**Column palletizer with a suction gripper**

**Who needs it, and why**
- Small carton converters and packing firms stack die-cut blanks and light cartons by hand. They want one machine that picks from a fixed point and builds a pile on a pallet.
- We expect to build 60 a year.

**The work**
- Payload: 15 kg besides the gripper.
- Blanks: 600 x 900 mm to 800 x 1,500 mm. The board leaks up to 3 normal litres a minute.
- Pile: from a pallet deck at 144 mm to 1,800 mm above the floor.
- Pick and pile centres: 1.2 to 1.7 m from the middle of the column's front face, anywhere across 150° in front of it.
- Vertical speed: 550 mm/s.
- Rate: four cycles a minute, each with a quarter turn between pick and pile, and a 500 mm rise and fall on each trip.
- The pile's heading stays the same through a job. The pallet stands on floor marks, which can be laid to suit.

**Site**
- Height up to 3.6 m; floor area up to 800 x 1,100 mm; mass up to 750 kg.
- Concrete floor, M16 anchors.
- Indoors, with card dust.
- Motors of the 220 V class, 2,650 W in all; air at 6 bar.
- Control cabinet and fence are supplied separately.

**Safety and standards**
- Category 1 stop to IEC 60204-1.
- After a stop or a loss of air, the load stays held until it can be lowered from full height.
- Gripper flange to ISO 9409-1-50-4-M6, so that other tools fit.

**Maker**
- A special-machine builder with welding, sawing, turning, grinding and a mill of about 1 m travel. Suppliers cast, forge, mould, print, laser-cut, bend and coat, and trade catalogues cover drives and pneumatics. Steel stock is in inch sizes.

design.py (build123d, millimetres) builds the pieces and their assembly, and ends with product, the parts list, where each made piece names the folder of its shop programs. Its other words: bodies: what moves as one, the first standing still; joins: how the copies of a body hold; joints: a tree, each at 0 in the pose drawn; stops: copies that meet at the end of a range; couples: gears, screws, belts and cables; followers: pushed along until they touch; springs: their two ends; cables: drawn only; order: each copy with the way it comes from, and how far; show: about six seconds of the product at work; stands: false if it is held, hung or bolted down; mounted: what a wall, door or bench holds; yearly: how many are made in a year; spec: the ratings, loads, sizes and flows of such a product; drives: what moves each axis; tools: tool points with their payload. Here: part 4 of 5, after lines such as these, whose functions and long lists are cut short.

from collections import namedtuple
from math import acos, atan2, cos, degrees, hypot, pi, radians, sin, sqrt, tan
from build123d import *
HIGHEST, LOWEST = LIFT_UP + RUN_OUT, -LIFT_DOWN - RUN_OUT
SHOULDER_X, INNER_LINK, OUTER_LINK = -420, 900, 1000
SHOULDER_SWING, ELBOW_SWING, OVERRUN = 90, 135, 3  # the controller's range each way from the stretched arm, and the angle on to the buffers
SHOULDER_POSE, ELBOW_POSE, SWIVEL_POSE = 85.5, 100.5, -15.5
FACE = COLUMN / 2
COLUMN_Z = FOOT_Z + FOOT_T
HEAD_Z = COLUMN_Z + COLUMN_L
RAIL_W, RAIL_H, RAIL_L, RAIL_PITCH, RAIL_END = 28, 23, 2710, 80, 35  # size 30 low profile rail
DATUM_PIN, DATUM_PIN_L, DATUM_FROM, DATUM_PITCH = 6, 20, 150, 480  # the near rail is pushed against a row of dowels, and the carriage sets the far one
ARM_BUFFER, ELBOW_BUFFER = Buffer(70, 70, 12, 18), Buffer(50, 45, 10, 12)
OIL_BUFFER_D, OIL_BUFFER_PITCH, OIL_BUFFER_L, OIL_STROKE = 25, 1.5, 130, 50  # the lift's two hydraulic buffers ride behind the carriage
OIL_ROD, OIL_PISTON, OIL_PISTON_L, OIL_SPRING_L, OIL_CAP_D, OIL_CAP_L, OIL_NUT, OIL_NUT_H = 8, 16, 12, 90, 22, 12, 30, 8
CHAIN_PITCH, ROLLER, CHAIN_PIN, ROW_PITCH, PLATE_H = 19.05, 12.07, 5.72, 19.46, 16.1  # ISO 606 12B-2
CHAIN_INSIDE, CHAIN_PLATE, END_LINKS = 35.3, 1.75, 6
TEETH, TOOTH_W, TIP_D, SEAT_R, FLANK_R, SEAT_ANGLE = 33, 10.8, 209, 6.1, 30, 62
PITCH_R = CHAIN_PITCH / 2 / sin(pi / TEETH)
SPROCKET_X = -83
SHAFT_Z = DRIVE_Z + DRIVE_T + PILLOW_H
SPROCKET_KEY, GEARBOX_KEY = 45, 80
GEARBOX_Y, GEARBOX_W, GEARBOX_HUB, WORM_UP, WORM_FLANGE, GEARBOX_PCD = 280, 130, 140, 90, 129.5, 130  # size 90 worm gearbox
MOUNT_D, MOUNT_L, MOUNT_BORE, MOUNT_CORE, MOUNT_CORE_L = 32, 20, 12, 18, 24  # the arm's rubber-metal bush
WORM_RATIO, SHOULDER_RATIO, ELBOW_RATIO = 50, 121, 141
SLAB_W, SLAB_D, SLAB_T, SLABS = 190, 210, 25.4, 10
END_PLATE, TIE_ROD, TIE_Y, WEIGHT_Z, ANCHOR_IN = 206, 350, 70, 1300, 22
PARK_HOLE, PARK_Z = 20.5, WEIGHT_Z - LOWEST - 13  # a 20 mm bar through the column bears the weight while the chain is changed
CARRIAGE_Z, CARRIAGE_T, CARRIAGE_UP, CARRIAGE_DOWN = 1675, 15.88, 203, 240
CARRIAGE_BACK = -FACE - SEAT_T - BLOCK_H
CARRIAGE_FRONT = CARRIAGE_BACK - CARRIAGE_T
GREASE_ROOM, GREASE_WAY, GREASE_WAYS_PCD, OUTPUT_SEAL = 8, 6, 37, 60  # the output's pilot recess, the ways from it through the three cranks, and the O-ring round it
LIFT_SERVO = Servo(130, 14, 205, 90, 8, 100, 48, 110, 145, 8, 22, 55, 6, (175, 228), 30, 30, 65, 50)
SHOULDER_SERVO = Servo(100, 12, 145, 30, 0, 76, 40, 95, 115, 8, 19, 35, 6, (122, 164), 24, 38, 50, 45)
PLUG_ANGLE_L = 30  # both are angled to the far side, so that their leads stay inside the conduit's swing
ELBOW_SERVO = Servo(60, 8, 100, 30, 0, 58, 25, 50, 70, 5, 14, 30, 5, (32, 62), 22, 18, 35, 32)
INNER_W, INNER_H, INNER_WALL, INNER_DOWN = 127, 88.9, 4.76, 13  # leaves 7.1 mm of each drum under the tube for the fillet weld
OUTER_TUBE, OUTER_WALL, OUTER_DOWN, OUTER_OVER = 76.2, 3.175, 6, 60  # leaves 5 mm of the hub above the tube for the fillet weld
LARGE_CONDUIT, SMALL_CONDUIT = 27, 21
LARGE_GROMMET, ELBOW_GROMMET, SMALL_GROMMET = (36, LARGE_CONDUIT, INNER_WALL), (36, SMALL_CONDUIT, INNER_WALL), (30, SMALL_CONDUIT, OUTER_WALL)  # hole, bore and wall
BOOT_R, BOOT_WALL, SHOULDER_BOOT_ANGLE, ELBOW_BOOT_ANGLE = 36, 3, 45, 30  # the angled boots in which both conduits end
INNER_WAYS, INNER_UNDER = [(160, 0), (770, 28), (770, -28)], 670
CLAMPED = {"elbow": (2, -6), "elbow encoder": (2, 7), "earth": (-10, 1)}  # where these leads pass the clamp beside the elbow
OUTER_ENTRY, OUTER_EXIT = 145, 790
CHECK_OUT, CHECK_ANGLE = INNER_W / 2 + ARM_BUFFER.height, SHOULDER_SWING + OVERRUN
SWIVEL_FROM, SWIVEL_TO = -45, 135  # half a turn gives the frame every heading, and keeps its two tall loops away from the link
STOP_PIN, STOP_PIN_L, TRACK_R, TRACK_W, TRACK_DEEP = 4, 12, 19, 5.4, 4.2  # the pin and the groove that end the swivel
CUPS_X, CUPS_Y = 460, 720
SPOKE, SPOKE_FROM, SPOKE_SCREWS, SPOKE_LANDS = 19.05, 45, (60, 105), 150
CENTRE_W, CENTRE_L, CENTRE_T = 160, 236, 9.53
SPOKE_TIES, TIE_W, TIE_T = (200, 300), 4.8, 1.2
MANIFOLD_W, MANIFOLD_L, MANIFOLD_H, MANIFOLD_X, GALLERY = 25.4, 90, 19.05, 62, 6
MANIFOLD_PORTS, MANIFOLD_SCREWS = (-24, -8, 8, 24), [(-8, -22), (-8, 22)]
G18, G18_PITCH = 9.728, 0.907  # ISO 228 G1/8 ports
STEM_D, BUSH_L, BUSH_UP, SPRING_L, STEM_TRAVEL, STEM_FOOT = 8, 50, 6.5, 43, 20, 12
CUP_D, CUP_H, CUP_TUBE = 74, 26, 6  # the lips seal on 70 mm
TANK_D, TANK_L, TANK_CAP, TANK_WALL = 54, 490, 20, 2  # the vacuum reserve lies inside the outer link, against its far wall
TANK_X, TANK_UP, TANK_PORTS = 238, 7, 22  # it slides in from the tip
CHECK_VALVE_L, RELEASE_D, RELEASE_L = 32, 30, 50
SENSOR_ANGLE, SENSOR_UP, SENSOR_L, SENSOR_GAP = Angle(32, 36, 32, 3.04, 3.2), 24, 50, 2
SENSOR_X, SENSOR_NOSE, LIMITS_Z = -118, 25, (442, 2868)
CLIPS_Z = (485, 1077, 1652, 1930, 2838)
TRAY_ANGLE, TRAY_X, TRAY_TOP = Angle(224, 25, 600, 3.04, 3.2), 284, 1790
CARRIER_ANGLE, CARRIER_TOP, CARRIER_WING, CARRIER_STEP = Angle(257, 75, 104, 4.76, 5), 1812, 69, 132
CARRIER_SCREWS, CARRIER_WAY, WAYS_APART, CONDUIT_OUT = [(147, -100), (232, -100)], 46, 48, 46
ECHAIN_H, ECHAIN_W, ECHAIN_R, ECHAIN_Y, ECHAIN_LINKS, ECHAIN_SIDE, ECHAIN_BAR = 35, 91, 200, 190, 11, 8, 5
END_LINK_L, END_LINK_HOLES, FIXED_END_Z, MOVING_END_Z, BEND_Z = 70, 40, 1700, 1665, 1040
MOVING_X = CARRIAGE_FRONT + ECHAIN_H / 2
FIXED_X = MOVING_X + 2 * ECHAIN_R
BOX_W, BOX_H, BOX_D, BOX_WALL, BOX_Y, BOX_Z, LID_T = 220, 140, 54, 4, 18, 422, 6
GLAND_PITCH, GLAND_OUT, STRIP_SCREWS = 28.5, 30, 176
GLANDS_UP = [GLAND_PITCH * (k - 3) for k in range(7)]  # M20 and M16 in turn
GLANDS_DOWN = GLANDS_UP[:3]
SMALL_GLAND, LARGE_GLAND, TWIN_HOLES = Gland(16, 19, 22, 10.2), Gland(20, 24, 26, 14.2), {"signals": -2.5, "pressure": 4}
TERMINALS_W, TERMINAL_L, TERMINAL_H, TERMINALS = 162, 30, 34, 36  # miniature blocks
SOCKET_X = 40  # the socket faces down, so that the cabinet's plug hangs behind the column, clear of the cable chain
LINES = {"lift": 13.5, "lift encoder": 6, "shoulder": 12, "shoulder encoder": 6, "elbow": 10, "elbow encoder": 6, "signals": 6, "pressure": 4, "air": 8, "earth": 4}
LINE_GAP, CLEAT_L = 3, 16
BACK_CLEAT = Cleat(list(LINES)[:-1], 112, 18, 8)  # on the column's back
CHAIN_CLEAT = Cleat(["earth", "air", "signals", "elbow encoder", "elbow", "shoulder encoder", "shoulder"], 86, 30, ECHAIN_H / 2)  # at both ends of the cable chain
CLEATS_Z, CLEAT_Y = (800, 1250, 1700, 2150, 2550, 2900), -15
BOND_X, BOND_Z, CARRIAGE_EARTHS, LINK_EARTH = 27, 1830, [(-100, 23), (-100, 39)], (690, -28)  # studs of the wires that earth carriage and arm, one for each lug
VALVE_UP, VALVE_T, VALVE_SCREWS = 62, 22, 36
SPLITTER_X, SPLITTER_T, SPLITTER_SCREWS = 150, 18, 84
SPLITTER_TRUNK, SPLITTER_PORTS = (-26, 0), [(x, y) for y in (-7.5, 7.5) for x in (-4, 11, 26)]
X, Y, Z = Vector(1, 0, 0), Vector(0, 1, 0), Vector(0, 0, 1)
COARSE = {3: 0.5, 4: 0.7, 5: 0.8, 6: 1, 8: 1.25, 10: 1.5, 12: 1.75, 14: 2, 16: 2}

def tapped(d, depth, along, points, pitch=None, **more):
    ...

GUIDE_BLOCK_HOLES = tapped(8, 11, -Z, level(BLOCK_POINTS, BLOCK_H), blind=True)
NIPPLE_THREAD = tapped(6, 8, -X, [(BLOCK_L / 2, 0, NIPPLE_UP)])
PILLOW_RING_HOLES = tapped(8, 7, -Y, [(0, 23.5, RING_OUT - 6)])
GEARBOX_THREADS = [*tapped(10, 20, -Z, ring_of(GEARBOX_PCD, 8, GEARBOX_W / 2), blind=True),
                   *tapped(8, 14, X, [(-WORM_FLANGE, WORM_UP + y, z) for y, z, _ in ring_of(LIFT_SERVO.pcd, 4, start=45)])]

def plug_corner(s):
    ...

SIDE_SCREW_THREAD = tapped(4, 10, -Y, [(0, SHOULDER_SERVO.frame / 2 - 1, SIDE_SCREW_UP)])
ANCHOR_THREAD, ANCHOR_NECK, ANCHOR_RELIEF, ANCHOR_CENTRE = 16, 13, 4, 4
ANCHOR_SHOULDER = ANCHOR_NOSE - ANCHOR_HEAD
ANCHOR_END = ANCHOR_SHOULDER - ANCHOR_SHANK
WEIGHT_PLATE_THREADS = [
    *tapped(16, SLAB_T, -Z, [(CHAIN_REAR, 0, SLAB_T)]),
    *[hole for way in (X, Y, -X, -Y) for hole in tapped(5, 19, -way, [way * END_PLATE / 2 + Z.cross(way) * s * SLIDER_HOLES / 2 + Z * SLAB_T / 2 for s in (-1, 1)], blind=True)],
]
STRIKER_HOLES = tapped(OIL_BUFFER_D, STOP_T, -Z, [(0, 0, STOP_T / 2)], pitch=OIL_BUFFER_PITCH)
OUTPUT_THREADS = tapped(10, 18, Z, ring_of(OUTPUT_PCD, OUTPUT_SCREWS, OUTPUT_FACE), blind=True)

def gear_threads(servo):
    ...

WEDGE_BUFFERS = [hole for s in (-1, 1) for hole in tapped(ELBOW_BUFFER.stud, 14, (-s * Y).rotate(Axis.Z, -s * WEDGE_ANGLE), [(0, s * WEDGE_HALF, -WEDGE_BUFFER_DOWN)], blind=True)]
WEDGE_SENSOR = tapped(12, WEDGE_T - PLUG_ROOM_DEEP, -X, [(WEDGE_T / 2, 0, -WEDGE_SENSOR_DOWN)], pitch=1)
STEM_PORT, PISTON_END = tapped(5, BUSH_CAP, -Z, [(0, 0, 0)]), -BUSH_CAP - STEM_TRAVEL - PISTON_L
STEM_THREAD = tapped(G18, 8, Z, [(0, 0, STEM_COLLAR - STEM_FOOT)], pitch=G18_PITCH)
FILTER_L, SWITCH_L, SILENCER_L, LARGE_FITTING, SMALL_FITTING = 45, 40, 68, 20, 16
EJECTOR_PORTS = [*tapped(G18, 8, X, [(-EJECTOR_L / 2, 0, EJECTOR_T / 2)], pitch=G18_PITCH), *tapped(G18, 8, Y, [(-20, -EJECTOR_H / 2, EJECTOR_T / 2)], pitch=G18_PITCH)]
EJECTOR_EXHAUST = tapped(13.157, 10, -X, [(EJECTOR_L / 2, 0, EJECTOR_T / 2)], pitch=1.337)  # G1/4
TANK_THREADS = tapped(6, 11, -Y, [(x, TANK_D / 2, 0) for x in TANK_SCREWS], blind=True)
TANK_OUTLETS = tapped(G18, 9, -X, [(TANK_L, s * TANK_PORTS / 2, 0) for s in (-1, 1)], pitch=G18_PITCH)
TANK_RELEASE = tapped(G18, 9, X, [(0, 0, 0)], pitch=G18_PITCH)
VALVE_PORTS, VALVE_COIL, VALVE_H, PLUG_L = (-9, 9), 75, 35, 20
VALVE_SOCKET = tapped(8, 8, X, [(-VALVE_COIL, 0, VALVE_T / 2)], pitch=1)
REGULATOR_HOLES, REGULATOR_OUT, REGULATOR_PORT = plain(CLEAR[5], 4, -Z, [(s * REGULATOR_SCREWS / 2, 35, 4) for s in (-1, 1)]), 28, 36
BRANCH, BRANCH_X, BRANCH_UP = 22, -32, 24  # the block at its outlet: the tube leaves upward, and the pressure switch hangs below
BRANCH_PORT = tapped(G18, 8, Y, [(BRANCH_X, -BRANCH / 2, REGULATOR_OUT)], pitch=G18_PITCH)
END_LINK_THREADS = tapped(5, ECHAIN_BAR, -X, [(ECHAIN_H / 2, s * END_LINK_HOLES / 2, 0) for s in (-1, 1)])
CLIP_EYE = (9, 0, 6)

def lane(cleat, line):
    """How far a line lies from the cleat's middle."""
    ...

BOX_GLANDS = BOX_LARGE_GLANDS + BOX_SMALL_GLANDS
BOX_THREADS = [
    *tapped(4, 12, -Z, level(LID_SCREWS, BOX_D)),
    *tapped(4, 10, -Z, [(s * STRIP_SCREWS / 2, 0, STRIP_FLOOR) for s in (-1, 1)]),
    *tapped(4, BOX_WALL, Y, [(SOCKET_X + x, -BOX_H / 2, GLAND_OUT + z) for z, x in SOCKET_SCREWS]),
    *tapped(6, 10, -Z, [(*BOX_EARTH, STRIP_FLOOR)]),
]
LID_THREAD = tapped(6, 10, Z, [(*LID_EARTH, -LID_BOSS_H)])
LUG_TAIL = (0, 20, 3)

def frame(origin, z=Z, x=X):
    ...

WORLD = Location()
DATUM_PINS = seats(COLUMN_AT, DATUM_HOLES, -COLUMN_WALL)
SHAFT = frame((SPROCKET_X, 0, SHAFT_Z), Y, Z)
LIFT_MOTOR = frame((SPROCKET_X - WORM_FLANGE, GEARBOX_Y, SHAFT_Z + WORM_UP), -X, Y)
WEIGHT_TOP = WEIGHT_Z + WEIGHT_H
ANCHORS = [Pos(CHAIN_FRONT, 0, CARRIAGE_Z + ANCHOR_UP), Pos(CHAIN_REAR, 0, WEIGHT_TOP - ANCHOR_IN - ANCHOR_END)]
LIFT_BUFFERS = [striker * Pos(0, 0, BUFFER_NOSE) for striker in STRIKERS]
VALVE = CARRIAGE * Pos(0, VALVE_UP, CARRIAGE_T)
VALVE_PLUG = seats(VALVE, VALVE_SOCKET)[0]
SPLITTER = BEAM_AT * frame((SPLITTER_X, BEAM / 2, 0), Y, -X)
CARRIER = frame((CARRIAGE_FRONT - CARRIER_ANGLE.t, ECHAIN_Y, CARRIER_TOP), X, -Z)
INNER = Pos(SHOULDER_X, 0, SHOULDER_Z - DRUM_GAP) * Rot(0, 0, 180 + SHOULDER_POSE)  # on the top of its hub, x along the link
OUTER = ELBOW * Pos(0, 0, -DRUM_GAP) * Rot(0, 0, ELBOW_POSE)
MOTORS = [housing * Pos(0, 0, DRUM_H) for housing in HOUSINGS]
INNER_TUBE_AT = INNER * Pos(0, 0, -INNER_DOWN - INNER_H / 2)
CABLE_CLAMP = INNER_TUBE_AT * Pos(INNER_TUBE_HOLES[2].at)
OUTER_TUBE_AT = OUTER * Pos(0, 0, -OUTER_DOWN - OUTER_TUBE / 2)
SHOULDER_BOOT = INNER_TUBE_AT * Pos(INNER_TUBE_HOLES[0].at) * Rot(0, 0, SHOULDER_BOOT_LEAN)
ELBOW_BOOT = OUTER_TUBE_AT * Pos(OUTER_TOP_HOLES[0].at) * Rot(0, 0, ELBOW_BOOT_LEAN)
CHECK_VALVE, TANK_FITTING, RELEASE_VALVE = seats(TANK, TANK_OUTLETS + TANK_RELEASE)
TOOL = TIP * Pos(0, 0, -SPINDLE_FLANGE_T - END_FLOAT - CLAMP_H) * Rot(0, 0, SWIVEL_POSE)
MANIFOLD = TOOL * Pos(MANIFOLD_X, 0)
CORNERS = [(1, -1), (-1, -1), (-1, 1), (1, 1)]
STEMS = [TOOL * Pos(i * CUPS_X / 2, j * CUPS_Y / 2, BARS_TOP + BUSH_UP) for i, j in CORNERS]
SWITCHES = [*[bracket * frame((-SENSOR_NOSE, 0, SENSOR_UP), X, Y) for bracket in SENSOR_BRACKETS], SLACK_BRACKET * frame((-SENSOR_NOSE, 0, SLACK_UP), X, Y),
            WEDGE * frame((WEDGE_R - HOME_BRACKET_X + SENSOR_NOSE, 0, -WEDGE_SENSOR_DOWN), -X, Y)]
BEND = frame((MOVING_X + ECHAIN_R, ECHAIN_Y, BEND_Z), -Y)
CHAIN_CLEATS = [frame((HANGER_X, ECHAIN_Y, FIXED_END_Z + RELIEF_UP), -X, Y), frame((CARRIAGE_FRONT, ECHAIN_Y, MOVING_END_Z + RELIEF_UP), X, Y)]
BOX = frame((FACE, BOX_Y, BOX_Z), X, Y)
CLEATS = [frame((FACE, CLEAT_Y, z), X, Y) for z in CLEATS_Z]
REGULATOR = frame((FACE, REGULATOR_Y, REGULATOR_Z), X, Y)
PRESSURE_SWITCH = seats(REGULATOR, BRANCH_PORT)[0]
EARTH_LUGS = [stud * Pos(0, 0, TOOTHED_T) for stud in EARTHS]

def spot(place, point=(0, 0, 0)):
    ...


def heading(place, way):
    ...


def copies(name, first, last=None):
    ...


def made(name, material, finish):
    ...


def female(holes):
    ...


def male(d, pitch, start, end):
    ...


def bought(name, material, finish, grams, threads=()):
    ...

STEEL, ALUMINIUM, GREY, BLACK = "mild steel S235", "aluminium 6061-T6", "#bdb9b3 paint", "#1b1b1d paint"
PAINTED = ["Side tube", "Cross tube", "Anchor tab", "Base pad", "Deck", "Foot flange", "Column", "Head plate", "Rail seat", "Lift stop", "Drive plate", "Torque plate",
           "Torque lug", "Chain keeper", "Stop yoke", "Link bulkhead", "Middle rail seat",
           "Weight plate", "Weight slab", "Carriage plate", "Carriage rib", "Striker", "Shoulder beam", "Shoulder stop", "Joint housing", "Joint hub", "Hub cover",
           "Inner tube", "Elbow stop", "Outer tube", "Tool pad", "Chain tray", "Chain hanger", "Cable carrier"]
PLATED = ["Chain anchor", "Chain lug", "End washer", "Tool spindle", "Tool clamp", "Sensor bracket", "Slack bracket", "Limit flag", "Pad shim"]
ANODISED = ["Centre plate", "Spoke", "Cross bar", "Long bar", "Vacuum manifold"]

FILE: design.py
# Every screw on the drives, the carriage, the arm and the tool goes in with medium threadlocker, and every air fitting with sealant; the earth screws go in dry.
STANDARD = {
    "ISO4762 M16x35": ["Foot screw"], "ISO4762 M12x30": ["Drive screw"], "ISO4762 M10x30": ["Output screw"], "ISO4762 M10x25": ["End screw"],
    "ISO4762 M8x25": ["Rail screw", "Block screw", "Lift motor screw"], "ISO4762 M8x20": ["Shoulder motor screw"],
    "ISO4762 M6x35": ["Case screw", "Pinch screw"], "ISO4762 M6x20": ["Adapter screw"], "ISO4762 M6x16": ["Carrier screw"], "ISO4762 M6x10": ["Earth screw"],
    "ISO4762 M6x8": ["Home dog"], "ISO4762 M5x45": ["Relief screw"], "ISO4762 M5x25": ["Cleat screw"], "ISO4762 M5x16": ["Elbow motor screw"], "ISO4762 M5x10": ["Box screw", "Regulator screw"],
    "ISO4762 M4x30": ["Valve screw"], "ISO4762 M4x25": ["Manifold screw", "Splitter screw"], "ISO4762 M4x16": ["Lid screw"], "ISO4762 M3x30": ["Ejector screw"],
    "ISO7380 M6x20": ["Frame screw"], "ISO7380 M6x12": ["Hanger screw", "Reservoir screw"], "ISO7380 M6x10": ["Tray screw"], "ISO7380 M5x12": ["Flag screw"], "ISO7380 M5x10": ["Cover screw", "Moving link screw"],
    "ISO7380 M5x8": ["Fixed link screw"], "ISO7380 M4x8": ["Bracket screw", "Clip screw", "Strip screw", "Socket screw", "Motor side screw"], "ISO10642 M6x20": ["Spindle screw"], "ISO10642 M5x25": ["Pad screw"],
    "ISO4017 M14x35": ["Pillow bolt"], "ISO4017 M12x45": ["Torque bolt"], "ISO4017 M10x30": ["Lug bolt", "Gearbox bolt"], "ISO7089 M14": ["Pillow washer"], "ISO7089 M12": ["Torque washer"],
    "ISO4026 M8x12": ["Sprocket set screw"], "ISO4026 M8x8": ["Ring set screw"], "ISO4026 M6x8": ["Gear set screw"],
    "ISO7040 M16": ["Tie nut"], "ISO4032 M16": ["Anchor nut"], "ISO4032 M6": ["Hanger nut"], "ISO4032 M5": ["Relief nut"], "ISO4035 M16": ["Anchor lock nut"], "ISO4035 M12x1": ["Stem nut", "Switch nut"],
    f"ROD M16x{TIE_ROD}": ["Tie rod"], "ISO2338 8x20": ["Dowel"], f"ISO2338 {DATUM_PIN}x{DATUM_PIN_L}": ["Rail dowel"], f"ISO2338 {STOP_PIN}x{STOP_PIN_L}": ["Swivel pin"],
    "ORING 126x2": ["Pilot O-ring"], f"ORING {OUTPUT_SEAL}x2": ["Output O-ring"], f"ORING {SHOULDER_SERVO.pilot}x2": ["Shoulder motor O-ring"], f"ORING {ELBOW_SERVO.pilot}x2": ["Elbow motor O-ring"],
}
LIFT_MOTOR_UNIT = "AC servo motor 130 frame 220 V 1500 W 4.8 N m 3000 rpm, with 24 V 8 N m brake and absolute encoder"
SHOULDER_MOTOR_UNIT = "AC servo motor 100 frame 220 V 750 W 2.4 N m 3000 rpm, with 24 V 3.2 N m brake, shaft seal and absolute encoder"
ELBOW_MOTOR_UNIT = "high-inertia AC servo motor 60 frame 220 V 400 W 1.27 N m 3000 rpm, rotor 0.7 kg cm2, with 24 V 1.5 N m brake, shaft seal and absolute encoder"
GEARBOX_UNIT = f"worm gearbox size 90, {WORM_RATIO}:1, 35 mm hollow output"
STEM_UNIT = f"internal-stroke spring plunger M12x1 for a suction cup, {STEM_TRAVEL} mm travel, G1/8 and M5 ports"
OIL_UNIT = f"hydraulic shock absorber M{OIL_BUFFER_D}x{OIL_BUFFER_PITCH} with return spring and end stop, {OIL_STROKE} mm stroke, 150 J, for 100 to 1000 kg"
BUSH_UNIT = f"rubber-metal bush {MOUNT_BORE} x {MOUNT_D} x {MOUNT_CORE_L}"


def reducer(joint, ratio, servo):
    unit = f"cycloidal reducer size 42, {ratio}:1, with its main bearings and input gear"
    return {f"{joint} reducer case": bought(unit, "steel", "blackened steel", 1800),
            f"{joint} reducer output": bought(unit, "steel", "blackened steel", 4500, female(OUTPUT_THREADS)),
            f"{joint} input gear": bought(unit, "steel", "steel", 340, female(gear_threads(servo)))}


pieces = {
    **{k: v for name in PAINTED for k, v in made(name, STEEL, GREY).items()},
    **{k: v for name in PLATED for k, v in made(name, STEEL, "zinc steel").items()},
    **{k: v for name in ANODISED for k, v in made(name, ALUMINIUM, "anodised aluminium").items()},
    **made("Sprocket", "steel C45", "#8a8380 steel"), **made("Sprocket shaft", "steel C45", "steel"), **made("Shaft sleeve", STEEL, "blackened steel"),
    **made("Shoulder adapter", STEEL, "blackened steel"), **made("Elbow adapter", STEEL, "blackened steel"), **made("Weight pad", "acetal (POM)", "white plastic"),
    **{name: {"bought": size} for size, names in STANDARD.items() for name in names},
    "Rail": bought(f"profile rail size 30, 28 x 23 x {RAIL_L}, hardened and ground", "hardened steel", "#55524e steel", 11700),
    "Guide block": bought("linear guide block size 30, preloaded, with wipers", "hardened steel", "steel", 760, female(GUIDE_BLOCK_HOLES + NIPPLE_THREAD)),
    "Grease nipple": bought("long grease nipple M6 with a red cap", "steel", "#c8503c plastic", 5, male(6, COARSE[6], 0, -5)),
    "Torque bush": bought(BUSH_UNIT, "rubber NR", "black rubber", 30), "Torque bush core": bought(BUSH_UNIT, "steel", "zinc steel", 26),
    "Sprocket key": bought(f"parallel key DIN 6885 A 10 x 8 x {SPROCKET_KEY}", "steel", "steel", 27),
    "Gearbox key": bought(f"parallel key DIN 6885 A 10 x 8 x {GEARBOX_KEY}", "steel", "steel", 49),
    "Pillow block": bought("pillow block ball bearing UCP207", "cast iron", "#77726f paint", 1350),
    "Pillow block ring": bought("pillow block ball bearing UCP207", "hardened steel", "steel", 300, female(PILLOW_RING_HOLES)),
    "Gearbox case": bought(GEARBOX_UNIT, "aluminium", "#3c4558 paint", 6800, female(GEARBOX_THREADS)),
    "Gearbox wheel": bought(GEARBOX_UNIT, "bronze", "bronze", 4600),
    "Gearbox worm": bought(GEARBOX_UNIT, "hardened steel", "steel", 1600),
    "Lift motor": bought(LIFT_MOTOR_UNIT, "aluminium", BLACK, 7600), "Lift rotor": bought(LIFT_MOTOR_UNIT, "steel", "steel", 3400),
    "Shoulder motor": bought(SHOULDER_MOTOR_UNIT, "aluminium", BLACK, 3700, female(SIDE_SCREW_THREAD)), "Shoulder rotor": bought(SHOULDER_MOTOR_UNIT, "steel", "steel", 1500),
    "Elbow motor": bought(ELBOW_MOTOR_UNIT, "aluminium", BLACK, 1300), "Elbow rotor": bought(ELBOW_MOTOR_UNIT, "steel", "steel", 520),
    **reducer("Shoulder", SHOULDER_RATIO, SHOULDER_SERVO), **reducer("Elbow", ELBOW_RATIO, ELBOW_SERVO),
    "Chain end": bought("duplex roller chain ISO 606 12B-2, 58 kN, end links with connecting link", "hardened steel", "blackened steel", 340),
    **{name: bought(f"cellular polyurethane buffer {b.d} x {b.height} with M{b.stud} stud, {joules} J", "rubber", "black rubber", grams, male(b.stud, COARSE[b.stud], 0, -b.stud_l))
       for name, b, joules, grams in (("Arm buffer", ARM_BUFFER, 250, 240), ("Elbow buffer", ELBOW_BUFFER, 85, 90))},
    "Lift buffer": bought(OIL_UNIT, "steel", "blackened steel", 350, male(OIL_BUFFER_D, OIL_BUFFER_PITCH, 0, -OIL_BUFFER_L)),
    "Buffer rod": bought(OIL_UNIT, "hardened steel", "chrome", 70), "Buffer spring": bought(OIL_UNIT, "spring steel", "steel", 7),

    "Buffer nut": bought(f"lock nut M{OIL_BUFFER_D}x{OIL_BUFFER_PITCH} for a shock absorber", "steel", "blackened steel", 18,
                         female(tapped(OIL_BUFFER_D, OIL_NUT_H, Z, [(0, 0, 0)], pitch=OIL_BUFFER_PITCH))),
    "Drive washer": bought("ribbed safety washer for an M12 cap screw, 13 x 18 x 1.5", "spring steel", "blackened steel", 1.4),
    "Grease plug": bought("screw plug DIN 908 M8x1 with bonded seal", "steel", "zinc steel", 5, male(8, 1, 0, -8)),
    "Parking plug": bought(f"blind grommet for a {PARK_HOLE} mm hole", "rubber", "#bdb9b3 rubber", 5),
    **{name: bought(f"grommet for a {hole} mm hole, which grips a {bore} mm corrugated conduit", "rubber", "black rubber", grams)
       for name, (hole, bore, _), grams in (("Large grommet", LARGE_GROMMET, 6), ("Elbow grommet", ELBOW_GROMMET, 8), ("Small grommet", SMALL_GROMMET, 4))},
    **{name: bought(f"{angle} degree boot for a {hole} mm hole, which grips a {bore} mm corrugated conduit", "rubber", "black rubber", grams)
       for name, (hole, bore, _), angle, grams in (("Shoulder boot", LARGE_GROMMET, SHOULDER_BOOT_ANGLE, 14), ("Elbow boot", SMALL_GROMMET, ELBOW_BOOT_ANGLE, 10))},
    "Cable clamp": bought("split three-cable strain relief for a 36 mm hole", "rubber", "black rubber", 11),
    "Stem bush": bought(STEM_UNIT, "brass", "nickel", 24, male(12, 1, 0, -BUSH_L) + female(STEM_PORT)),
    "Stem rod": bought(STEM_UNIT, "steel", "nickel", 34, female(STEM_THREAD)),
    "Stem spring": bought(STEM_UNIT, "spring steel", "steel", 3),
    "Suction cup": bought("bell suction cup 74 mm with 70 mm lip and G1/8 nipple", "rubber NBR", "black rubber", 55, male(G18, G18_PITCH, 0, 6)),
    "Carton blank": {**bought("die-cut corrugated carton blank", "card", "#c4946a card", 520), "prop": True},
    "Small fitting": bought("push-in fitting M5 for 6 mm tube", "brass", "nickel", 6, male(5, COARSE[5], 0, -4)),
    "Angle fitting": bought("swivelling push-in elbow M5 for 6 mm tube", "brass", "nickel", 8, male(5, COARSE[5], 0, -4)),
    "Cable tie": bought("cable tie 4.8 x 120", "PA6", "black plastic", 0.8),
    "Large fitting": bought("push-in fitting G1/8 for 8 mm tube", "brass", "brass", 12, male(G18, G18_PITCH, 0, -5.9)),
    "Vacuum filter": bought("inline vacuum filter G1/8 for 8 mm tube", "PC", "clear", 12, male(G18, G18_PITCH, 0, -6)),
    "Vacuum switch": bought("vacuum switch G1/8, 24 V, set to -60 kPa on and -50 kPa off, with M8 socket", "stainless steel", "stainless steel", 30, male(G18, G18_PITCH, 0, -6)),
    "Pressure switch": bought("pressure switch G1/8, 0 to 10 bar, 24 V, set to 5 bar, with M8 socket", "stainless steel", "stainless steel", 30, male(G18, G18_PITCH, 0, -6)),
    "Vacuum reservoir": bought("tubular reservoir for air and vacuum, 50 mm bore, 0.9 l, three G1/8 ports", "aluminium", "anodised aluminium", 690, female(TANK_THREADS + TANK_OUTLETS + TANK_RELEASE)),
    "Check valve": bought("non-return valve for vacuum, G1/8 to 8 mm tube", "brass", "nickel", 22, male(G18, G18_PITCH, 0, -5.9)),
    "Release valve": bought("normally closed solenoid vent valve 2/2 for vacuum, G1/8, 4 mm seat, 24 V 5 W, with M8 socket", "brass", "black plastic", 110, male(G18, G18_PITCH, 0, -6)),
    "Ejector": bought("vacuum ejector, 2 mm nozzle, 6 bar, -85 kPa", "aluminium", "#0d6f8a paint", 220, female(EJECTOR_PORTS + EJECTOR_EXHAUST)),
    "Silencer": bought("exhaust silencer G1/4", "PP", "black plastic", 18, male(EJECTOR_EXHAUST[0].d, EJECTOR_EXHAUST[0].pitch, 0, -8)),
    "Air valve": bought("latching double solenoid valve 3/2, 24 V 3 W, for 8 mm tube", "aluminium", "aluminium", 320, female(VALVE_SOCKET)),
    "Air regulator": bought("air filter-regulator with gauge, 6 bar, for 8 mm tube, with a G1/8 branch block", "aluminium", "grey paint", 380, female(BRANCH_PORT)),
    "Proximity switch": bought("inductive proximity switch M12x1, 24 V, 4 mm range, with M8 socket", "brass", "nickel", 28, male(12, 1, 0, SENSOR_L)),
    "Cable clip": bought("screw-on cable clip", "PA6", "white plastic", 1),
    "Cable cleat": bought("split cable cleat with rubber inserts, for nine lines of 4 to 14 mm", "PA6", "black plastic", 30),
    "Strain relief": bought("split strain relief clamp for a cable chain, with rubber inserts, for seven lines of 4 to 12 mm", "PA6", "black plastic", 45),
    "End link": bought(f"end link of a {ECHAIN_H} x {ECHAIN_W} cable chain, with M5 inserts", "PA6-GF30", "black plastic", 105, female(END_LINK_THREADS)),
    "Cable chain bend": bought(f"cable chain {ECHAIN_H} x {ECHAIN_W}, radius {ECHAIN_R}", "PA6-GF30", "black plastic", 650),
    "Sensor splitter": bought("passive sensor splitter, 24 V, six M8 sockets and a 12-pole M12 trunk socket", "PBT-GF30", "black plastic", 100),
    "Terminal box": bought(f"die-cast terminal box {BOX_W} x {BOX_H} x {BOX_D + LID_T}", "aluminium", GREY, 700, female(BOX_GLANDS + BOX_THREADS)),
    "Box lid": bought(f"gasketed lid of the {BOX_W} x {BOX_H} terminal box", "aluminium", GREY, 305, female(LID_THREAD)),
    "Terminal strip": bought(f"{TERMINALS} miniature terminal blocks 500 V on a 15 mm rail, 11 for 24 A and 25 for signals, with earth clamps", "PA6 V0", "grey plastic", 220),
    "Base socket": bought("keyed modular socket, size 10B, 400 V: 3 poles 40 A, 8 poles 16 A, 25 signal poles and earth", "aluminium", "grey paint", 210),
    **{name: bought(f"cable gland M{g.thread}x1.5 {takes}", "PA6", "black plastic", grams, male(g.thread, 1.5, 0, -8))
       for name, g, takes, grams in (("Cable gland", SMALL_GLAND, "for 4 to 10 mm", 8), ("Motor cable gland", LARGE_GLAND, "for 8 to 14 mm", 13), ("Twin gland", LARGE_GLAND, "with a two-hole seal", 14))},
    "Earth lug": bought("ring cable lug M6, 4 mm2", "copper", "tin", 3),
    "Toothed washer": bought("toothed lock washer DIN 6797 A 6.4", "spring steel", "zinc steel", 0.3),
    "Valve plug": bought("keyed cable plug M8, 4 poles, 24 V", "PA6", "black plastic", 8, male(8, 1, 0, -6)),
}
for name in ("Foot screw", "Block screw", "Lift motor screw", "Elbow motor screw", "Motor side screw", "Earth screw"):
    pieces[name]["finish"] = "zinc steel"
pieces["Chain anchor"]["threads"] = male(ANCHOR_THREAD, COARSE[ANCHOR_THREAD], ANCHOR_SHOULDER - ANCHOR_RELIEF, ANCHOR_END)
pieces["Weight plate"]["threads"] = female(WEIGHT_PLATE_THREADS)
pieces["Striker"]["threads"] = female(STRIKER_HOLES)
pieces["Elbow stop"]["threads"] = female(WEDGE_BUFFERS + WEDGE_SENSOR)


def joint_fixed(k, joint):
    return [f"Joint housing-{k}", f"{joint} reducer case-1", f"{joint} adapter-1", f"{joint} motor-1", f"{joint} motor O-ring-1", *copies(f"{joint} motor screw", 4),
            *copies("Case screw", 16 * k - 15, 16 * k), *copies("Adapter screw", 6 * k - 5, 6 * k), *copies("Pilot O-ring", 2 * k - 1, 2 * k), f"Grease plug-{k}"]


def joint_turning(k, joint):
    return [f"Joint hub-{k}", f"{joint} reducer output-1", f"Hub cover-{k}", f"Home dog-{k}", f"Dowel-{k}", *copies("Output screw", 9 * k - 8, 9 * k), *copies("Cover screw", 4 * k - 3, 4 * k),
            f"Output O-ring-{k}", f"Grease plug-{k + 2}"]


def earth_stud(k):
    return [f"Toothed washer-{k}", f"Earth lug-{k}", f"Earth screw-{k}"]


bodies = {
    "frame": ["Column-1"],
    "carriage": ["Carriage plate-1", *copies("Guide block", 4), *copies("Block screw", 16), *copies("Carriage rib", 2), *copies("Striker", 2), "Chain lug-1",
                 *copies("Lift buffer", 2), *copies("Buffer spring", 2), *copies("Buffer nut", 2), "Strain relief-2", *copies("Relief screw", 3, 4), *copies("Relief nut", 3, 4),
                 *copies("Lug bolt", 2), "Chain anchor-1", "Chain end-1", *copies("Anchor nut", 2), "Anchor lock nut-1", "Shoulder beam-1", "Stop yoke-1", *copies("Shoulder stop", 2),
                 *copies("Arm buffer", 2), *copies("Grease nipple", 4), *joint_fixed(1, "Shoulder"), "Motor side screw-1", "Air valve-1", *copies("Valve screw", 2), "Sensor splitter-1", *copies("Splitter screw", 2),
                 "Sensor bracket-3", "Slack bracket-1", *copies("Bracket screw", 5, 8), *copies("Proximity switch", 3, 4), *copies("Switch nut", 5, 8), *copies("Limit flag", 2), *copies("Flag screw", 4),
                 "Cable carrier-1", *copies("Carrier screw", 2), *copies("Large grommet", 3), "End link-2", *copies("Moving link screw", 2), *earth_stud(3), *earth_stud(4), "Valve plug-1"],
    "inner link": ["Inner tube-1", *joint_turning(1, "Shoulder"), *joint_fixed(2, "Elbow"), "Elbow stop-1", *copies("Elbow buffer", 2),
                   "Proximity switch-5", "Switch nut-9", "Shoulder boot-1", "Large grommet-4", "Elbow grommet-1", "Cable clamp-1", *earth_stud(5)],
    "outer link": ["Outer tube-1", "Link bulkhead-1", *joint_turning(2, "Elbow"), "Elbow boot-1", "Small grommet-1", "Tool pad-1", "Tool spindle-1", *copies("Spindle screw", 4), "End washer-2", "End screw-2",
                   "Swivel pin-1", "Ejector-1", *copies("Ejector screw", 2), *copies("Large fitting", 3), "Silencer-1",
                   "Vacuum reservoir-1", *copies("Reservoir screw", 2), "Check valve-1", "Release valve-1"],
    "tool": ["Centre plate-1", "Tool clamp-1", "Pinch screw-1", *copies("Spoke", 4), *copies("Cross bar", 2), *copies("Long bar", 2), *copies("Frame screw", 15), *copies("Cable tie", 8),
             *copies("Stem bush", 4), *copies("Stem spring", 4), *copies("Stem nut", 8), "Vacuum manifold-1", *copies("Manifold screw", 2), *copies("Small fitting", 6), *copies("Angle fitting", 2),
             "Vacuum filter-1", "Vacuum switch-1", "Carton blank-1"],
    **{f"cup {k}": [f"Stem rod-{k}", f"Suction cup-{k}"] for k in range(1, 5)},
    **{f"buffer {k}": [f"Buffer rod-{k}"] for k in (1, 2)},
    "sprocket": ["Sprocket shaft-1", "Sprocket-1", "Sprocket key-1", "Gearbox key-1", *copies("Sprocket set screw", 2), *copies("Pillow block ring", 2), *copies("Ring set screw", 2),
                 "Shaft sleeve-1", "Gearbox wheel-1", "End washer-1", "End screw-1"],
    "lift rotor": ["Lift rotor-1", "Gearbox worm-1"],
    "shoulder rotor": ["Shoulder rotor-1", "Shoulder input gear-1", "Gear set screw-1"],
    "elbow rotor": ["Elbow rotor-1", "Elbow input gear-1", "Gear set screw-2"],
    "counterweight": [*copies("Weight plate", 2), *copies("Weight slab", SLABS), *copies("Tie rod", 2), *copies("Tie nut", 4), *copies("Pad shim", 8), *copies("Weight pad", 8), *copies("Pad screw", 16),
                      "Chain anchor-2", "Chain end-2", "Anchor lock nut-2"],
    "cable loop": ["Cable chain bend-1"],
}

# MIG fillet welds, with legs of 4 mm round the shoulder beam and the inner tube, and of 3 mm round the outer tube.
# Both ends of the shoulder beam are first welded through the wall in their bevels, and their fillets are laid over that.
# The rail seats are stitch-welded while clamped to a straight edge; the mast is then stress-relieved at 600 C and straightened, before it is machined.
# The strikers are welded on the side away from their buffers' nuts, and the tool pad all round under the outer tube.
# The pad's face, pilot bore, threads and pin hole are finished after welding and stay free of paint.
WELDS = {
    "Side tube-1": [*copies("Cross tube", 4), "Anchor tab-1", "Anchor tab-2", "Deck-1"], "Side tube-2": [*copies("Cross tube", 4), "Anchor tab-3", "Anchor tab-4", "Deck-1"],
    "Base pad-1": ["Cross tube-2", "Cross tube-3", "Deck-1"], "Deck-1": ["Cross tube-1", "Cross tube-4"],
    "Column-1": ["Foot flange-1", "Head plate-1", *copies("Rail seat", 4), *copies("Middle rail seat", 2), *copies("Lift stop", 2)], "Drive plate-1": ["Torque lug-1", "Chain keeper-1"],
    "Carriage plate-1": [*copies("Carriage rib", 2), *copies("Striker", 2), "Shoulder beam-1", "Stop yoke-1"], "Joint housing-1": ["Shoulder beam-1"], "Stop yoke-1": copies("Shoulder stop", 2),
    "Inner tube-1": ["Joint hub-1", "Joint housing-2", "Elbow stop-1"], "Outer tube-1": ["Joint hub-2", "Link bulkhead-1", "Tool pad-1"],
}
GROMMETS = {
    "Column-1": copies("Parking plug", 2), "Cable carrier-1": copies("Large grommet", 3),
    "Inner tube-1": ["Shoulder boot-1", "Large grommet-4", "Elbow grommet-1", "Cable clamp-1"], "Outer tube-1": ["Elbow boot-1", "Small grommet-1"],
}
joins = [
    *[[a, b, "weld"] for a, others in WELDS.items() for b in others],
    ["Dowel-1", "Shoulder reducer output-1", "press"], ["Dowel-2", "Elbow reducer output-1", "press"],
    *[[dowel, "Column-1", "press"] for dowel in copies("Rail dowel", len(DATUM_PINS))], ["Swivel pin-1", "Tool spindle-1", "press"], ["Torque bush-1", "Torque plate-1", "press"],
    *[[tie, f"Spoke-{k // len(SPOKE_TIES) + 1}", "tie"] for k, tie in enumerate(copies("Cable tie", 8))],
    *[[grommet, wall, "snap"] for wall, grommets in GROMMETS.items() for grommet in grommets],
]

UP, TURNS_A_MM = [0, 0, 1], 360 / (TEETH * CHAIN_PITCH)
joints = [
    {"name": "lift", "type": "slide", "on": "frame", "moves": "carriage", "at": [CARRIAGE_BACK, 0, CARRIAGE_Z], "axis": UP, "range": [LOWEST, HIGHEST]},
    {"name": "shoulder", "type": "hinge", "on": "carriage", "moves": "inner link", "at": spot(INNER), "axis": UP, "range": [-SHOULDER_SWING - SHOULDER_POSE, SHOULDER_SWING - SHOULDER_POSE]},
    # where the arm is folded far, tool and load can reach the column, and the controller keeps them out of that zone
    {"name": "elbow", "type": "hinge", "on": "inner link", "moves": "outer link", "at": spot(OUTER), "axis": UP, "range": [-ELBOW_SWING - ELBOW_POSE, ELBOW_SWING - ELBOW_POSE]},
    {"name": "tool swivel", "type": "hinge", "on": "outer link", "moves": "tool", "at": spot(TOOL), "axis": UP, "range": [SWIVEL_FROM - SWIVEL_POSE, SWIVEL_TO - SWIVEL_POSE],
     "after": {"elbow": -ELBOW_POSE}, "holds_by": ["Tool clamp-1", "Tool spindle-1"]},
    *[{"name": f"cup {k}", "type": "slide", "on": "tool", "moves": f"cup {k}", "at": spot(stem), "axis": UP, "range": [0, STEM_TRAVEL]} for k, stem in enumerate(STEMS, 1)],
    *[{"name": f"buffer {k}", "type": "slide", "on": "carriage", "moves": f"buffer {k}", "at": spot(buffer), "axis": heading(buffer, -Z), "range": [0, OIL_STROKE]} for k, buffer in enumerate(LIFT_BUFFERS, 1)],
    {"name": "sprocket", "type": "hinge", "on": "frame", "moves": "sprocket", "at": spot(SHAFT), "axis": [0, 1, 0]},
    {"name": "lift rotor", "type": "hinge", "on": "frame", "moves": "lift rotor", "at": spot(LIFT_MOTOR), "axis": [1, 0, 0]},
    {"name": "shoulder rotor", "type": "hinge", "on": "carriage", "moves": "shoulder rotor", "at": spot(MOTORS[0]), "axis": UP},
    {"name": "elbow rotor", "type": "hinge", "on": "inner link", "moves": "elbow rotor", "at": spot(MOTORS[1]), "axis": UP},
    {"name": "counterweight", "type": "slide", "on": "frame", "moves": "counterweight", "at": [0, 0, WEIGHT_TOP], "axis": UP, "range": [-HIGHEST, -LOWEST]},
    {"name": "cable loop", "type": "cord", "on": "frame", "moves": "cable loop", "at": spot(EARTH_LUGS[1], LUG_TAIL), "axis": [0, 0, -1], "range": [-HIGHEST / 2, -LOWEST / 2]},
]
couples = [
    {"follows": "sprocket", "drive": "lift", "ratio": TURNS_A_MM, "cable": True},
    {"follows": "counterweight", "drive": "lift", "ratio": -1, "cable": True},
    {"follows": "cable loop", "drive": "lift", "ratio": -0.5, "cable": True},
    {"follows": "lift rotor", "drive": "sprocket", "ratio": WORM_RATIO, "between": ["Gearbox worm-1", "Gearbox wheel-1"], "unit": True},
    {"follows": "shoulder rotor", "drive": "shoulder", "ratio": SHOULDER_RATIO, "between": ["Shoulder input gear-1", "Shoulder reducer output-1"], "unit": True},
    {"follows": "elbow rotor", "drive": "elbow", "ratio": ELBOW_RATIO, "between": ["Elbow input gear-1", "Elbow reducer output-1"], "unit": True},
]
# The lift's buffers meet their stops 10 mm after a limit switch trips. At full speed, with the torque off, the top one takes 84 J (carriage, counterweight and rotor) with 2 kN,
# which leaves the chain at 3.2 kN, and the bottom one 80 J; at the solid end of the stroke 6 mm of rail are left beyond the upper blocks.
# The arm's buffers take what the loaded, stretched arm brings at full speed: 160 J at the shoulder and 62 J at the elbow.
stops = [
    {"joint": "lift", "at": LOWEST, "between": ["Buffer rod-1", "Lift stop-1"]}, {"joint": "lift", "at": HIGHEST, "between": ["Buffer rod-2", "Lift stop-2"]},
    *[{"joint": "shoulder", "at": s * CHECK_ANGLE - SHOULDER_POSE, "between": ["Inner tube-1", f"Arm buffer-{k}"]} for k, s in ((1, -1), (2, 1))],
    *[{"joint": "elbow", "at": s * (ELBOW_SWING + OVERRUN) - ELBOW_POSE, "between": ["Outer tube-1", f"Elbow buffer-{k}"]} for k, s in ((1, -1), (2, 1))],
    *[{"joint": "tool swivel", "at": end - SWIVEL_POSE, "between": ["Swivel pin-1", "Tool clamp-1"]} for end in (SWIVEL_FROM, SWIVEL_TO)],
]


# ---------------------------------------------------------------- cables, chain runs and air
def on(body, place, *points):
    """Points of a cable's way, each with its heading, given in a frame of that body."""
    return [[body, spot(place, point), heading(place, way)] for point, way in points]


def crown(start, end):
    """The middle of a bend of more than 60 degrees, which keeps it round."""
    (p, u), (q, v) = ((Vector(point), Vector(way)) for _, point, way in (start, end))
    reach = (q - p).length / 3 / cos(radians(u.get_angle(v) / 4)) ** 2
    return on(start[0], WORLD, ((p + q) / 2 + (u - v) * 3 * reach / 8, (q - p) * 2 - (u + v) * reach)) if start[0] == end[0] and u.dot(v) < 0.5 else []


def cable(d, finish, *legs):
    points = [point for leg in legs for point in leg]
    return {"d": d, "finish": finish, "through": points[:1] + [point for start, end in zip(points, points[1:]) for point in (*crown(start, end), end)]}


def arc(body, place, r, angles, z=0, way=1):
    return on(body, place, *[((r * cos(a), r * sin(a), z), (-way * sin(a), way * cos(a), 0)) for a in map(radians, angles)])


def beside(points, a, b):
    """A line that follows a conduit, a and b off its middle."""
    side, before, line = Y, Z, []
    for body, point, way in points:
        way = Vector(way)
        side, before = side - (before + way) * side.dot(way) / (1 + before.dot(way)), way
        line += on(body, Pos(point), (side * a + way.cross(side) * b, way))
    return line


def lift_chain(d, y, out, *wrap):
    """One row of the chain's plates, from the carriage's end links over the sprocket, beside its teeth, to the counterweight's."""
    wheel, top = frame((SPROCKET_X, y, SHAFT_Z), -Y), END_LINKS * CHAIN_PITCH + PLATE_H / 2
    return cable(d, "blackened steel", on("carriage", ANCHORS[0], ((-out, y, top), Z)), *[arc(body, wheel, PITCH_R + out, angles, way=-1) for body, angles in wrap],
                 on("counterweight", ANCHORS[1], ((out, y, top), -Z)))


def side_bands():
    """The straight runs of the cable chain, from each end link down to the bend."""
    ends = (("frame", FIXED_X, FIXED_END_Z), ("carriage", MOVING_X, MOVING_END_Z))
    across, aside = [(ECHAIN_H - ECHAIN_SIDE) * (k / 3 - 0.5) for k in range(4)], (ECHAIN_W - ECHAIN_SIDE) / 2
    return [cable(ECHAIN_SIDE, "black plastic", on(body, Pos(x + dx, ECHAIN_Y + dy), ((0, 0, z - END_LINK_L / 2), -Z)), on("cable loop", Pos(x + dx, ECHAIN_Y + dy), ((0, 0, BEND_Z + ECHAIN_H / 2), -Z)))
            for body, x, z in ends for dx in across for dy in (-aside, aside)]


def through_cleat(body, place, cleat, line):
    return on(body, place, *[((lane(cleat, line), s * CLEAT_L / 2, cleat.up), Y) for s in (-1, 1)])


def up_the_back(line, first, last):
    return through_cleat("frame", CLEATS[first], BACK_CLEAT, line)[:1] + through_cleat("frame", CLEATS[last], BACK_CLEAT, line)[1:]


def from_terminal(x, side):
    """From the terminal strip out through the gland at x, upward (1) or downward (-1)."""
    return on("frame", BOX, *[((across, side * y, GLAND_OUT), side * Y) for across, y in ((0.9 * x, TERMINAL_L / 2), (x, BOX_H / 2 - 8), (x, BOX_H / 2 + LARGE_GLAND.length))])


def out_of_the_box(line):
    return from_terminal(GLANDS_UP[-1] + TWIN_HOLES[line] if line in TWIN_HOLES else GLANDS_UP[list(LINES).index(line)], 1)


def backward(points):
    return [[body, point, [-v for v in way]] for body, point, way in points[::-1]]


def over_the_tray(line):
    """A half circle from the column's back to the cable chain; those of all lines lie one inside the other."""
    start, end = Vector(FACE + BACK_CLEAT.up, CLEAT_Y + lane(BACK_CLEAT, line), TRAY_TOP), Vector(FIXED_X, ECHAIN_Y + lane(CHAIN_CLEAT, line), TRAY_TOP)
    return on("frame", WORLD, (start, Z), ((start + end + Z * (end - start).length) / 2, end - start), (end, -Z))


def through_the_chain(line):
    """From the fixed strain relief round the bend, and out of the one on the carriage."""
    aside = lane(CHAIN_CLEAT, line)
    return [*through_cleat("frame", CHAIN_CLEATS[0], CHAIN_CLEAT, line), *on("frame", WORLD, ((FIXED_X, ECHAIN_Y + aside, FIXED_END_Z - END_LINK_L / 2), -Z)),
            *arc("cable loop", BEND, ECHAIN_R, range(0, -181, -45), -aside, -1), *on("carriage", WORLD, ((MOVING_X, ECHAIN_Y + aside, MOVING_END_Z - END_LINK_L / 2), Z)),
            *through_cleat("carriage", CHAIN_CLEATS[1], CHAIN_CLEAT, line)]


def to_carriage(line):
    return out_of_the_box(line) + up_the_back(line, 0, 2) + over_the_tray(line) + through_the_chain(line)


def front_way(side, dy, dz, way=(-1, 0, 0.55)):
    """Through the carrier's near (-1) or far (1) grommet."""
    return on("carriage", Pos(CARRIAGE_FRONT - CARRIER_ANGLE.t / 2, ECHAIN_Y + side * WAYS_APART / 2, CARRIER_TOP - CARRIER_WAY), ((0, dy, dz), way))


def angled_plug(k):
    return on("carriage", MOTORS[0], ((plug_corner(SHOULDER_SERVO), -PLUG_ANGLE_L, SHOULDER_SERVO.plugs[k]), Y))


def plug(body, motor, servo, k):
    return on(body, motor, ((servo.frame / 2 + servo.plug_l + 12, 0, servo.plugs[k]), -X), ((servo.frame / 2 + servo.plug_l, 0, servo.plugs[k]), -X))


def to_lug(body, k):
    return on(body, EARTH_LUGS[k], ((0, 34, 6.5), (0, -1, -0.45)), (LUG_TAIL, -Y))


def splitter(port):
    return on("carriage", SPLITTER, ((*port, SPLITTER_T + 10), Z), ((*port, SPLITTER_T + 25), Z))


def to_switch(body, k, run=12):
    return on(body, SWITCHES[k], ((0, 0, SENSOR_L + 8 + run), -Z), ((0, 0, SENSOR_L + 8), -Z))


def coil(x, y, z, r, start, quarters, way=1):
    """Spare cable, coiled before the column's near face."""
    return [point for k in range(quarters + 1) for point in arc("frame", frame((x, y, z), -Y), r, [start + way * 90 * k], k, way)]


def through_boot(body, boot, angle):
    return arc(body, boot * frame((BOOT_R, 0, 2), -Y), BOOT_R, (180 - angle, 180))


SHOULDER_CONDUIT = [*on("carriage", CARRIER, ((CARRIER_ANGLE.t + 3, 0, CONDUIT_OUT), -X), ((-4, 0, CONDUIT_OUT), -X)),
                    *on("carriage", WORLD, ((-272, 120, 1919), (-1, -0.55, 0)), ((-465, 24, 1885), (-1, -0.6, -0.45)), ((-580, -70, 1745), (-0.1, -0.35, -1))),
                    *on("inner link", INNER, ((142, -92, 72), (0.25, 1, -0.75))), *through_boot("inner link", SHOULDER_BOOT, SHOULDER_BOOT_ANGLE)]
ELBOW_CONDUIT = [*on("inner link", INNER, ((*INNER_WAYS[1], -INNER_DOWN - 8), Z), ((*INNER_WAYS[1], 10), Z), ((800, 14, 112), (0.55, -0.05, 0.85)), ((INNER_LINK, 38, 156), (1, 0.6, -0.2))),
                 *on("outer link", OUTER, ((72, -70, 210), (0.3, -0.2, -1)), ((94, -38, 100), (0.15, 0.4, -1))), *through_boot("outer link", ELBOW_BOOT, ELBOW_BOOT_ANGLE)]
# Where each line lies in the two conduits, and at the far end of the inner link
IN_CONDUIT = {"elbow": (2, -5.3), "elbow encoder": (-1, 4.3), "air": (-6.3, -1.5), "earth": (-6.5, 5.5), "elbow switch": (8.5, -0.5), "vacuum switch": (7.3, 4), "release": (4, 7)}
IN_ELBOW_CONDUIT = {"air": (0, 3), "vacuum switch": (-3, -3.5), "release": (3, -3.5)}
IN_INNER_LINK = {"elbow": (-41, -8), "elbow encoder": (-11, -2), "earth": (-6, 2), "elbow switch": (-24, -21), "air": (26, -2), "vacuum switch": (28, -37), "release": (37, -37)}


def along_inner(line, to):
    """Through the shoulder's conduit and along the inner link, to the bend before a hole."""
    bundle = SHOULDER_CONDUIT + on("inner link", INNER_TUBE_AT, ((INNER_WAYS[0][0] + 65, 0, -18), X))
    return beside(bundle, *IN_CONDUIT[line]) + on("inner link", INNER_TUBE_AT, ((to - 50, *IN_INNER_LINK[line]), X))


def through_clamp(line):
    x, y = CLAMPED[line]
    return along_inner(line, INNER_WAYS[2][0] + x) + on("inner link", CABLE_CLAMP, ((x, y, -INNER_WALL - 3), Z), ((x, y, 2), Z))


def to_elbow_motor(line, k):
    (x, y), z = INNER_WAYS[2], ELBOW_SERVO.plugs[k]
    return cable(LINES[line], (POWER, SIGNAL)[k], to_carriage(line), through_clamp(line),
                 on("inner link", INNER, ((x + 50, y - 7, z), X), ((INNER_LINK - ELBOW_SERVO.plug_d / 2, -ELBOW_SERVO.frame / 2 - 5, z), X)))


def to_outer_link(line):
    return along_inner(line, INNER_WAYS[1][0]) + beside(ELBOW_CONDUIT, *IN_ELBOW_CONDUIT[line])


def past_the_reservoir(y, z, z_end):
    return on("outer link", OUTER_TUBE_AT, ((OUTER_ENTRY + 55, y, z), X), ((TANK_X + TANK_L, y, z_end), X))


def out_under_the_tip(dx, dy):
    return on("outer link", OUTER_TUBE_AT, ((OUTER_EXIT + dx, dy, OUTER_WALL / 2 - OUTER_TUBE / 2), -Z))


def from_fitting(body, fitting, length):
    return on(body, fitting, ((0, 0, 4), Z), ((0, 0, length), Z))


def limit_switch_run(k):
    """Down the column's near face, round its foot, and up into the terminal box."""
    y = -FACE - 4 - 4.6 * k
    return [*on("frame", WORLD, ((CLIP_EYE[0], y, CLIPS_Z[0] + 8), -Z), ((CLIP_EYE[0], y, CLIPS_Z[0] - 8), -Z), ((-12, y - 4, 260), -Z)),
            *coil(12, y - 10, 168, 36 - 4.6 * k, 180, 5),
            *on("frame", WORLD, ((FACE, y - 18, COLUMN_Z + 8), X), ((FACE + GLAND_OUT, -FACE + 5 + 12 * k, COLUMN_Z + 50), (0, 0.6, 1))), *backward(from_terminal(GLANDS_DOWN[k], -1))]


def cup_tube(k, *end):
    """From the manifold, tied along its spoke, to a stem."""
    (i, j), port = CORNERS[k], MANIFOLD_PORTS[k]
    spoke, start, lying = Vector(i * SPOKE_LANDS, j * CUPS_Y / 2).normalized(), MANIFOLD_X + MANIFOLD_W / 2, Z * (CUP_TUBE / 2 - CENTRE_T)
    across = [((20, j * 135, 24), -X)] * (i < 0)
    return cable(CUP_TUBE, "#2f86d6 plastic", on("tool", TOOL, ((start + 4, port, MANIFOLD_H / 2), X), ((start + SMALL_FITTING, port, MANIFOLD_H / 2), X), ((start + 50 - 6 * i, j * 62, 10), j * Y),
                                                 *across, *[(spoke * r + lying, spoke) for r in SPOKE_TIES]), *end)


def over_a_loop(k, loop, lean):
    i, j = CORNERS[k]
    return [*on("tool", TOOL, ((i * (CUPS_X / 2 - lean - 24), j * (CUPS_Y / 2 - 15), 0.75 * loop), Z), ((i * (CUPS_X / 2 - lean), j * (CUPS_Y / 2 - 8), loop), (i, 0.2 * j, 0))),
            *on("tool", STEMS[k], ((0, 0, SMALL_FITTING + 12), -Z), ((0, 0, 4), -Z))]


POWER, SIGNAL, EARTH_WIRE, AIR = "black rubber", "#2a2a2c rubber", "#8fa82a plastic", "#1f5fd0 plastic"

# Supplies, all from the control cabinet through the base socket:
#   three 220 V servo drives: lift 7.5 A (22 A peak, 2.5 mm2), shoulder 4.5 A (13 A peak, 1.5 mm2), elbow 2.8 A (8 A peak, 0.75 mm2), each by its screened motor cable
#   (13.5, 12 and 10 mm), with earth; the breakers and the drives' overload trips are in the cabinet;
#   5 V 0.2 A from each drive to its absolute encoder, by the encoder cable;
#   24 V 5 A: the three spring-applied brakes (lift 1 A, shoulder 0.5 A, elbow 0.3 A; two cores of each motor's cable, from its drive's brake output),
#   both limit switches by their own cables to the lift drive's overtravel inputs, behind its soft limits, and the pressure switch by its own cable to a PLC input;
#   by the 12-core signal cable and the splitter's trunk socket both home switches, the slack-chain switch and the vacuum switch (PLC inputs),
#   and the air valve's two coils and the release valve (PLC outputs, 0.13 A each and 0.2 A);
#   the cabinet's stop buttons and gate switch give a category 1 stop (IEC 60204-1): the drives brake the axes, a loaded arm in 0.6 s and within 14 degrees at the shoulder,
#   and after 0.8 s a two-channel safety relay takes their torque off and drops all three brakes; a power cut drops the brakes at once;
#   in both cases the air valve stays latched and the release valve shut, and the gate's lock opens only when the load has been set down;
#   a limit switch, a slack chain, or a lift torque outside its window (the tool has landed, or the weight sticks) stops the lift;
#   earth: from the socket to box, lid and column, and through the cable chain and the shoulder's conduit to carriage and inner link (4 mm2);
#   air at 6 bar: regulator, pressure switch, cable chain, valve, both conduits, ejector; vacuum: ejector, check valve, reservoir, filter, manifold, four stems.
#   If the air fails, the check valve shuts, and the 0.88 l behind it keep the cups above 19 kPa for 7 s on board that leaks 3 normal litres a minute, or for 4.6 s if the leak grows with the lips' area;
#   the pressure switch or the vacuum switch then has the controller lower the load, which takes 4.5 s from the top, and it starts no pick.
cables = [
    *[lift_chain(PLATE_H / 2, row * ROW_PITCH, side * PLATE_H / 4, ("frame", range(180, -1, -45))) for row in (-1, 0, 1) for side in (-1, 1)],
    lift_chain(PLATE_H / 4, 0, 0, ("frame", [180]), ("sprocket", [90]), ("frame", [0])), *side_bands(),
    cable(LARGE_CONDUIT, "black plastic", SHOULDER_CONDUIT[:-1]), cable(SMALL_CONDUIT, "black plastic", ELBOW_CONDUIT[:-1]),
    *[cable(LINES[line], finish, out_of_the_box(line), up_the_back(line, 0, -1),
            on("frame", WORLD, ((FACE + 14, 40, HEAD_Z - 20 - 16 * k), Y), ((FACE + 8, FACE + 50, HEAD_Z - 10 - 16 * k), (-0.2, 1, 0.25)),
               ((0, GEARBOX_Y + 135, SHAFT_Z + 50 - 16 * k), (-1, 0.4, 0.45)), ((-320 - 50 * k, GEARBOX_Y + 172 + 14 * k, SHAFT_Z + WORM_UP + 30 - 4 * k), -X)),
            plug("frame", LIFT_MOTOR, LIFT_SERVO, k)) for k, (line, finish) in enumerate((("lift", POWER), ("lift encoder", SIGNAL)))],
    cable(LINES["shoulder"], POWER, to_carriage("shoulder"), front_way(1, 4.5, 2, (-1, 0, 0.7)),
          on("carriage", WORLD, ((-252, 210, 1765), (-1, -0.6, -0.8)), ((-345, 122, 1700), (-1, -0.7, 0)), ((-462, 84, 1768), (-1, -0.4, 0.7))), angled_plug(0)),
    cable(LINES["shoulder encoder"], SIGNAL, to_carriage("shoulder encoder"), front_way(1, -9.5, 0),
          on("carriage", WORLD, ((-275, 165, 1792), (-1, -0.8, 0)), ((-390, 88, 1796), (-1, -0.3, 0.1)), ((-475, 60, 1830), (-1, -0.6, 0.3))), angled_plug(1)),
    to_elbow_motor("elbow", 0), to_elbow_motor("elbow encoder", 1),
    cable(LINES["signals"], SIGNAL, to_carriage("signals"), front_way(-1, 8, -3), on("carriage", WORLD, ((-244, 174, 1730), -Z), ((-244, 160, 1660), (0, -0.6, -1))), backward(splitter(SPLITTER_TRUNK))),
    cable(LINES["pressure"], SIGNAL, out_of_the_box("pressure"), up_the_back("pressure", 0, 0), on("frame", PRESSURE_SWITCH, ((0, 0, SWITCH_L), -Z))),
    cable(5, SIGNAL, splitter(SPLITTER_PORTS[5]), on("carriage", WORLD, ((-312, 117, 1680), (0, -0.1, 1)), ((-322, 70, 1790), Z), ((-255, 80, 1880), X), ((-206, 122, 1790), -Z)),
          on("carriage", VALVE_PLUG, ((0, 0, PLUG_L), -Z))),
    cable(4, SIGNAL, splitter(SPLITTER_PORTS[0]), on("carriage", WORLD, ((-250, 114, 1575), -Z), ((-222, 40, 1545), -Y)), to_switch("carriage", 2)),
    cable(4, SIGNAL, splitter(SPLITTER_PORTS[3]), on("carriage", WORLD, ((-256, 122, 1680), (0.3, 0, 1)), ((-204, 132, 1860), Z)), to_switch("carriage", 3, 20)),
    cable(4, SIGNAL, splitter(SPLITTER_PORTS[1]), on("carriage", WORLD, ((-226, 203, 1715), (0.1, 0.2, 1))), front_way(1, -4, 2.5, (1, -0.1, 0)), along_inner("elbow switch", INNER_UNDER),
          on("inner link", INNER_TUBE_AT, ((INNER_UNDER, 0, -INNER_H / 2), -Z)), to_switch("inner link", 4, 35)),
    cable(4, SIGNAL, splitter(SPLITTER_PORTS[2]), on("carriage", WORLD, ((-236, 197, 1712), (0.1, 0.2, 1))), front_way(1, -2, 10.5, (1, 0.15, 0)), to_outer_link("vacuum switch"),
          past_the_reservoir(-27, -20, -8), out_under_the_tip(-7.5, 0), on("outer link", OUTER_TUBE_AT, ((OUTER_EXIT, 30, -57), (0.7, 1, 0))),
          on("tool", MANIFOLD, ((-45, 160, 14), X), ((0, MANIFOLD_L / 2 + SWITCH_L + 12, MANIFOLD_H / 2), -Y), ((0, MANIFOLD_L / 2 + SWITCH_L, MANIFOLD_H / 2), -Y))),
    cable(4, SIGNAL, splitter(SPLITTER_PORTS[4]), on("carriage", WORLD, ((-228, 190, 1712), (0.1, 0.2, 1))), front_way(1, -5, 6.5, (1, -0.1, 0)), to_outer_link("release"),
          on("outer link", RELEASE_VALVE, ((0, 0, RELEASE_L), -Z))),
    cable(4.5, SIGNAL, on("frame", SWITCHES[1], ((0, 0, SENSOR_L + 8), Z)), coil(-36, -FACE - 16, LIMITS_Z[1] + 42, 30, 270, 4),
          on("frame", Pos(CLIP_EYE[0], -FACE - 4), *[((0, 0, z), -Z) for z in CLIPS_Z[:0:-1]]), limit_switch_run(0)),
    cable(4.5, SIGNAL, on("frame", SWITCHES[0], ((0, 0, SENSOR_L + 8), Z)), coil(-52, -FACE - 30, LIMITS_Z[0] - 8, 26, 90, 4, -1),
          on("frame", WORLD, ((-6, -FACE - 22, CLIPS_Z[0] + 27), (1, 0.4, 0))), limit_switch_run(1)),
    *[cable(10, finish, on("frame", BOX, *[((SOCKET_X + x, y, GLAND_OUT), Y) for y in (12 - BOX_H / 2, -TERMINAL_L / 2)])) for x, finish in ((-14, POWER), (14, SIGNAL))],
    cable(LINES["earth"], EARTH_WIRE, from_terminal(GLANDS_DOWN[2], -1), to_lug("frame", 0)),
    cable(LINES["earth"], EARTH_WIRE, backward(to_lug("frame", 5)), on("frame", BOX, ((46, TERMINAL_L / 2, GLAND_OUT - 10), -Y))),
    cable(LINES["earth"], EARTH_WIRE, backward(to_lug("frame", 6)), on("frame", BOX, ((-62, -TERMINAL_L / 2, GLAND_OUT + 8), Y))),
    cable(LINES["earth"], EARTH_WIRE, backward(to_lug("frame", 1)), on("frame", WORLD, ((80, FACE + 18, BOND_Z + 60), (1, 0.1, -0.3))), through_the_chain("earth"), front_way(-1, -8, -1.5),
          on("carriage", WORLD, ((-226, 154, 1736), -Z)), to_lug("carriage", 2)),
    cable(LINES["earth"], EARTH_WIRE, backward(to_lug("carriage", 3)), on("carriage", WORLD, ((-230, 148, 1749), Z)), front_way(-1, -9, 6, X), through_clamp("earth"),
          on("inner link", CABLE_CLAMP, ((-31, 0, 17.5), (-1, 0, -0.35))), to_lug("inner link", 4)),
    cable(LINES["air"], AIR, on("frame", REGULATOR, *[((BRANCH_X, up, REGULATOR_OUT), Y) for up in (0, BRANCH_UP)]), up_the_back("air", 1, 2),
          over_the_tray("air"), through_the_chain("air"), front_way(-1, -1, -3.5),
          on("carriage", WORLD, ((-237, 150, 1743), (-0.15, -0.4, -1)), ((-225, 45, 1675), (0.4, -1, -0.1))),
          on("carriage", VALVE, ((VALVE_PORTS[0], -27, VALVE_T / 2), Y), ((VALVE_PORTS[0], -12, VALVE_T / 2), Y))),
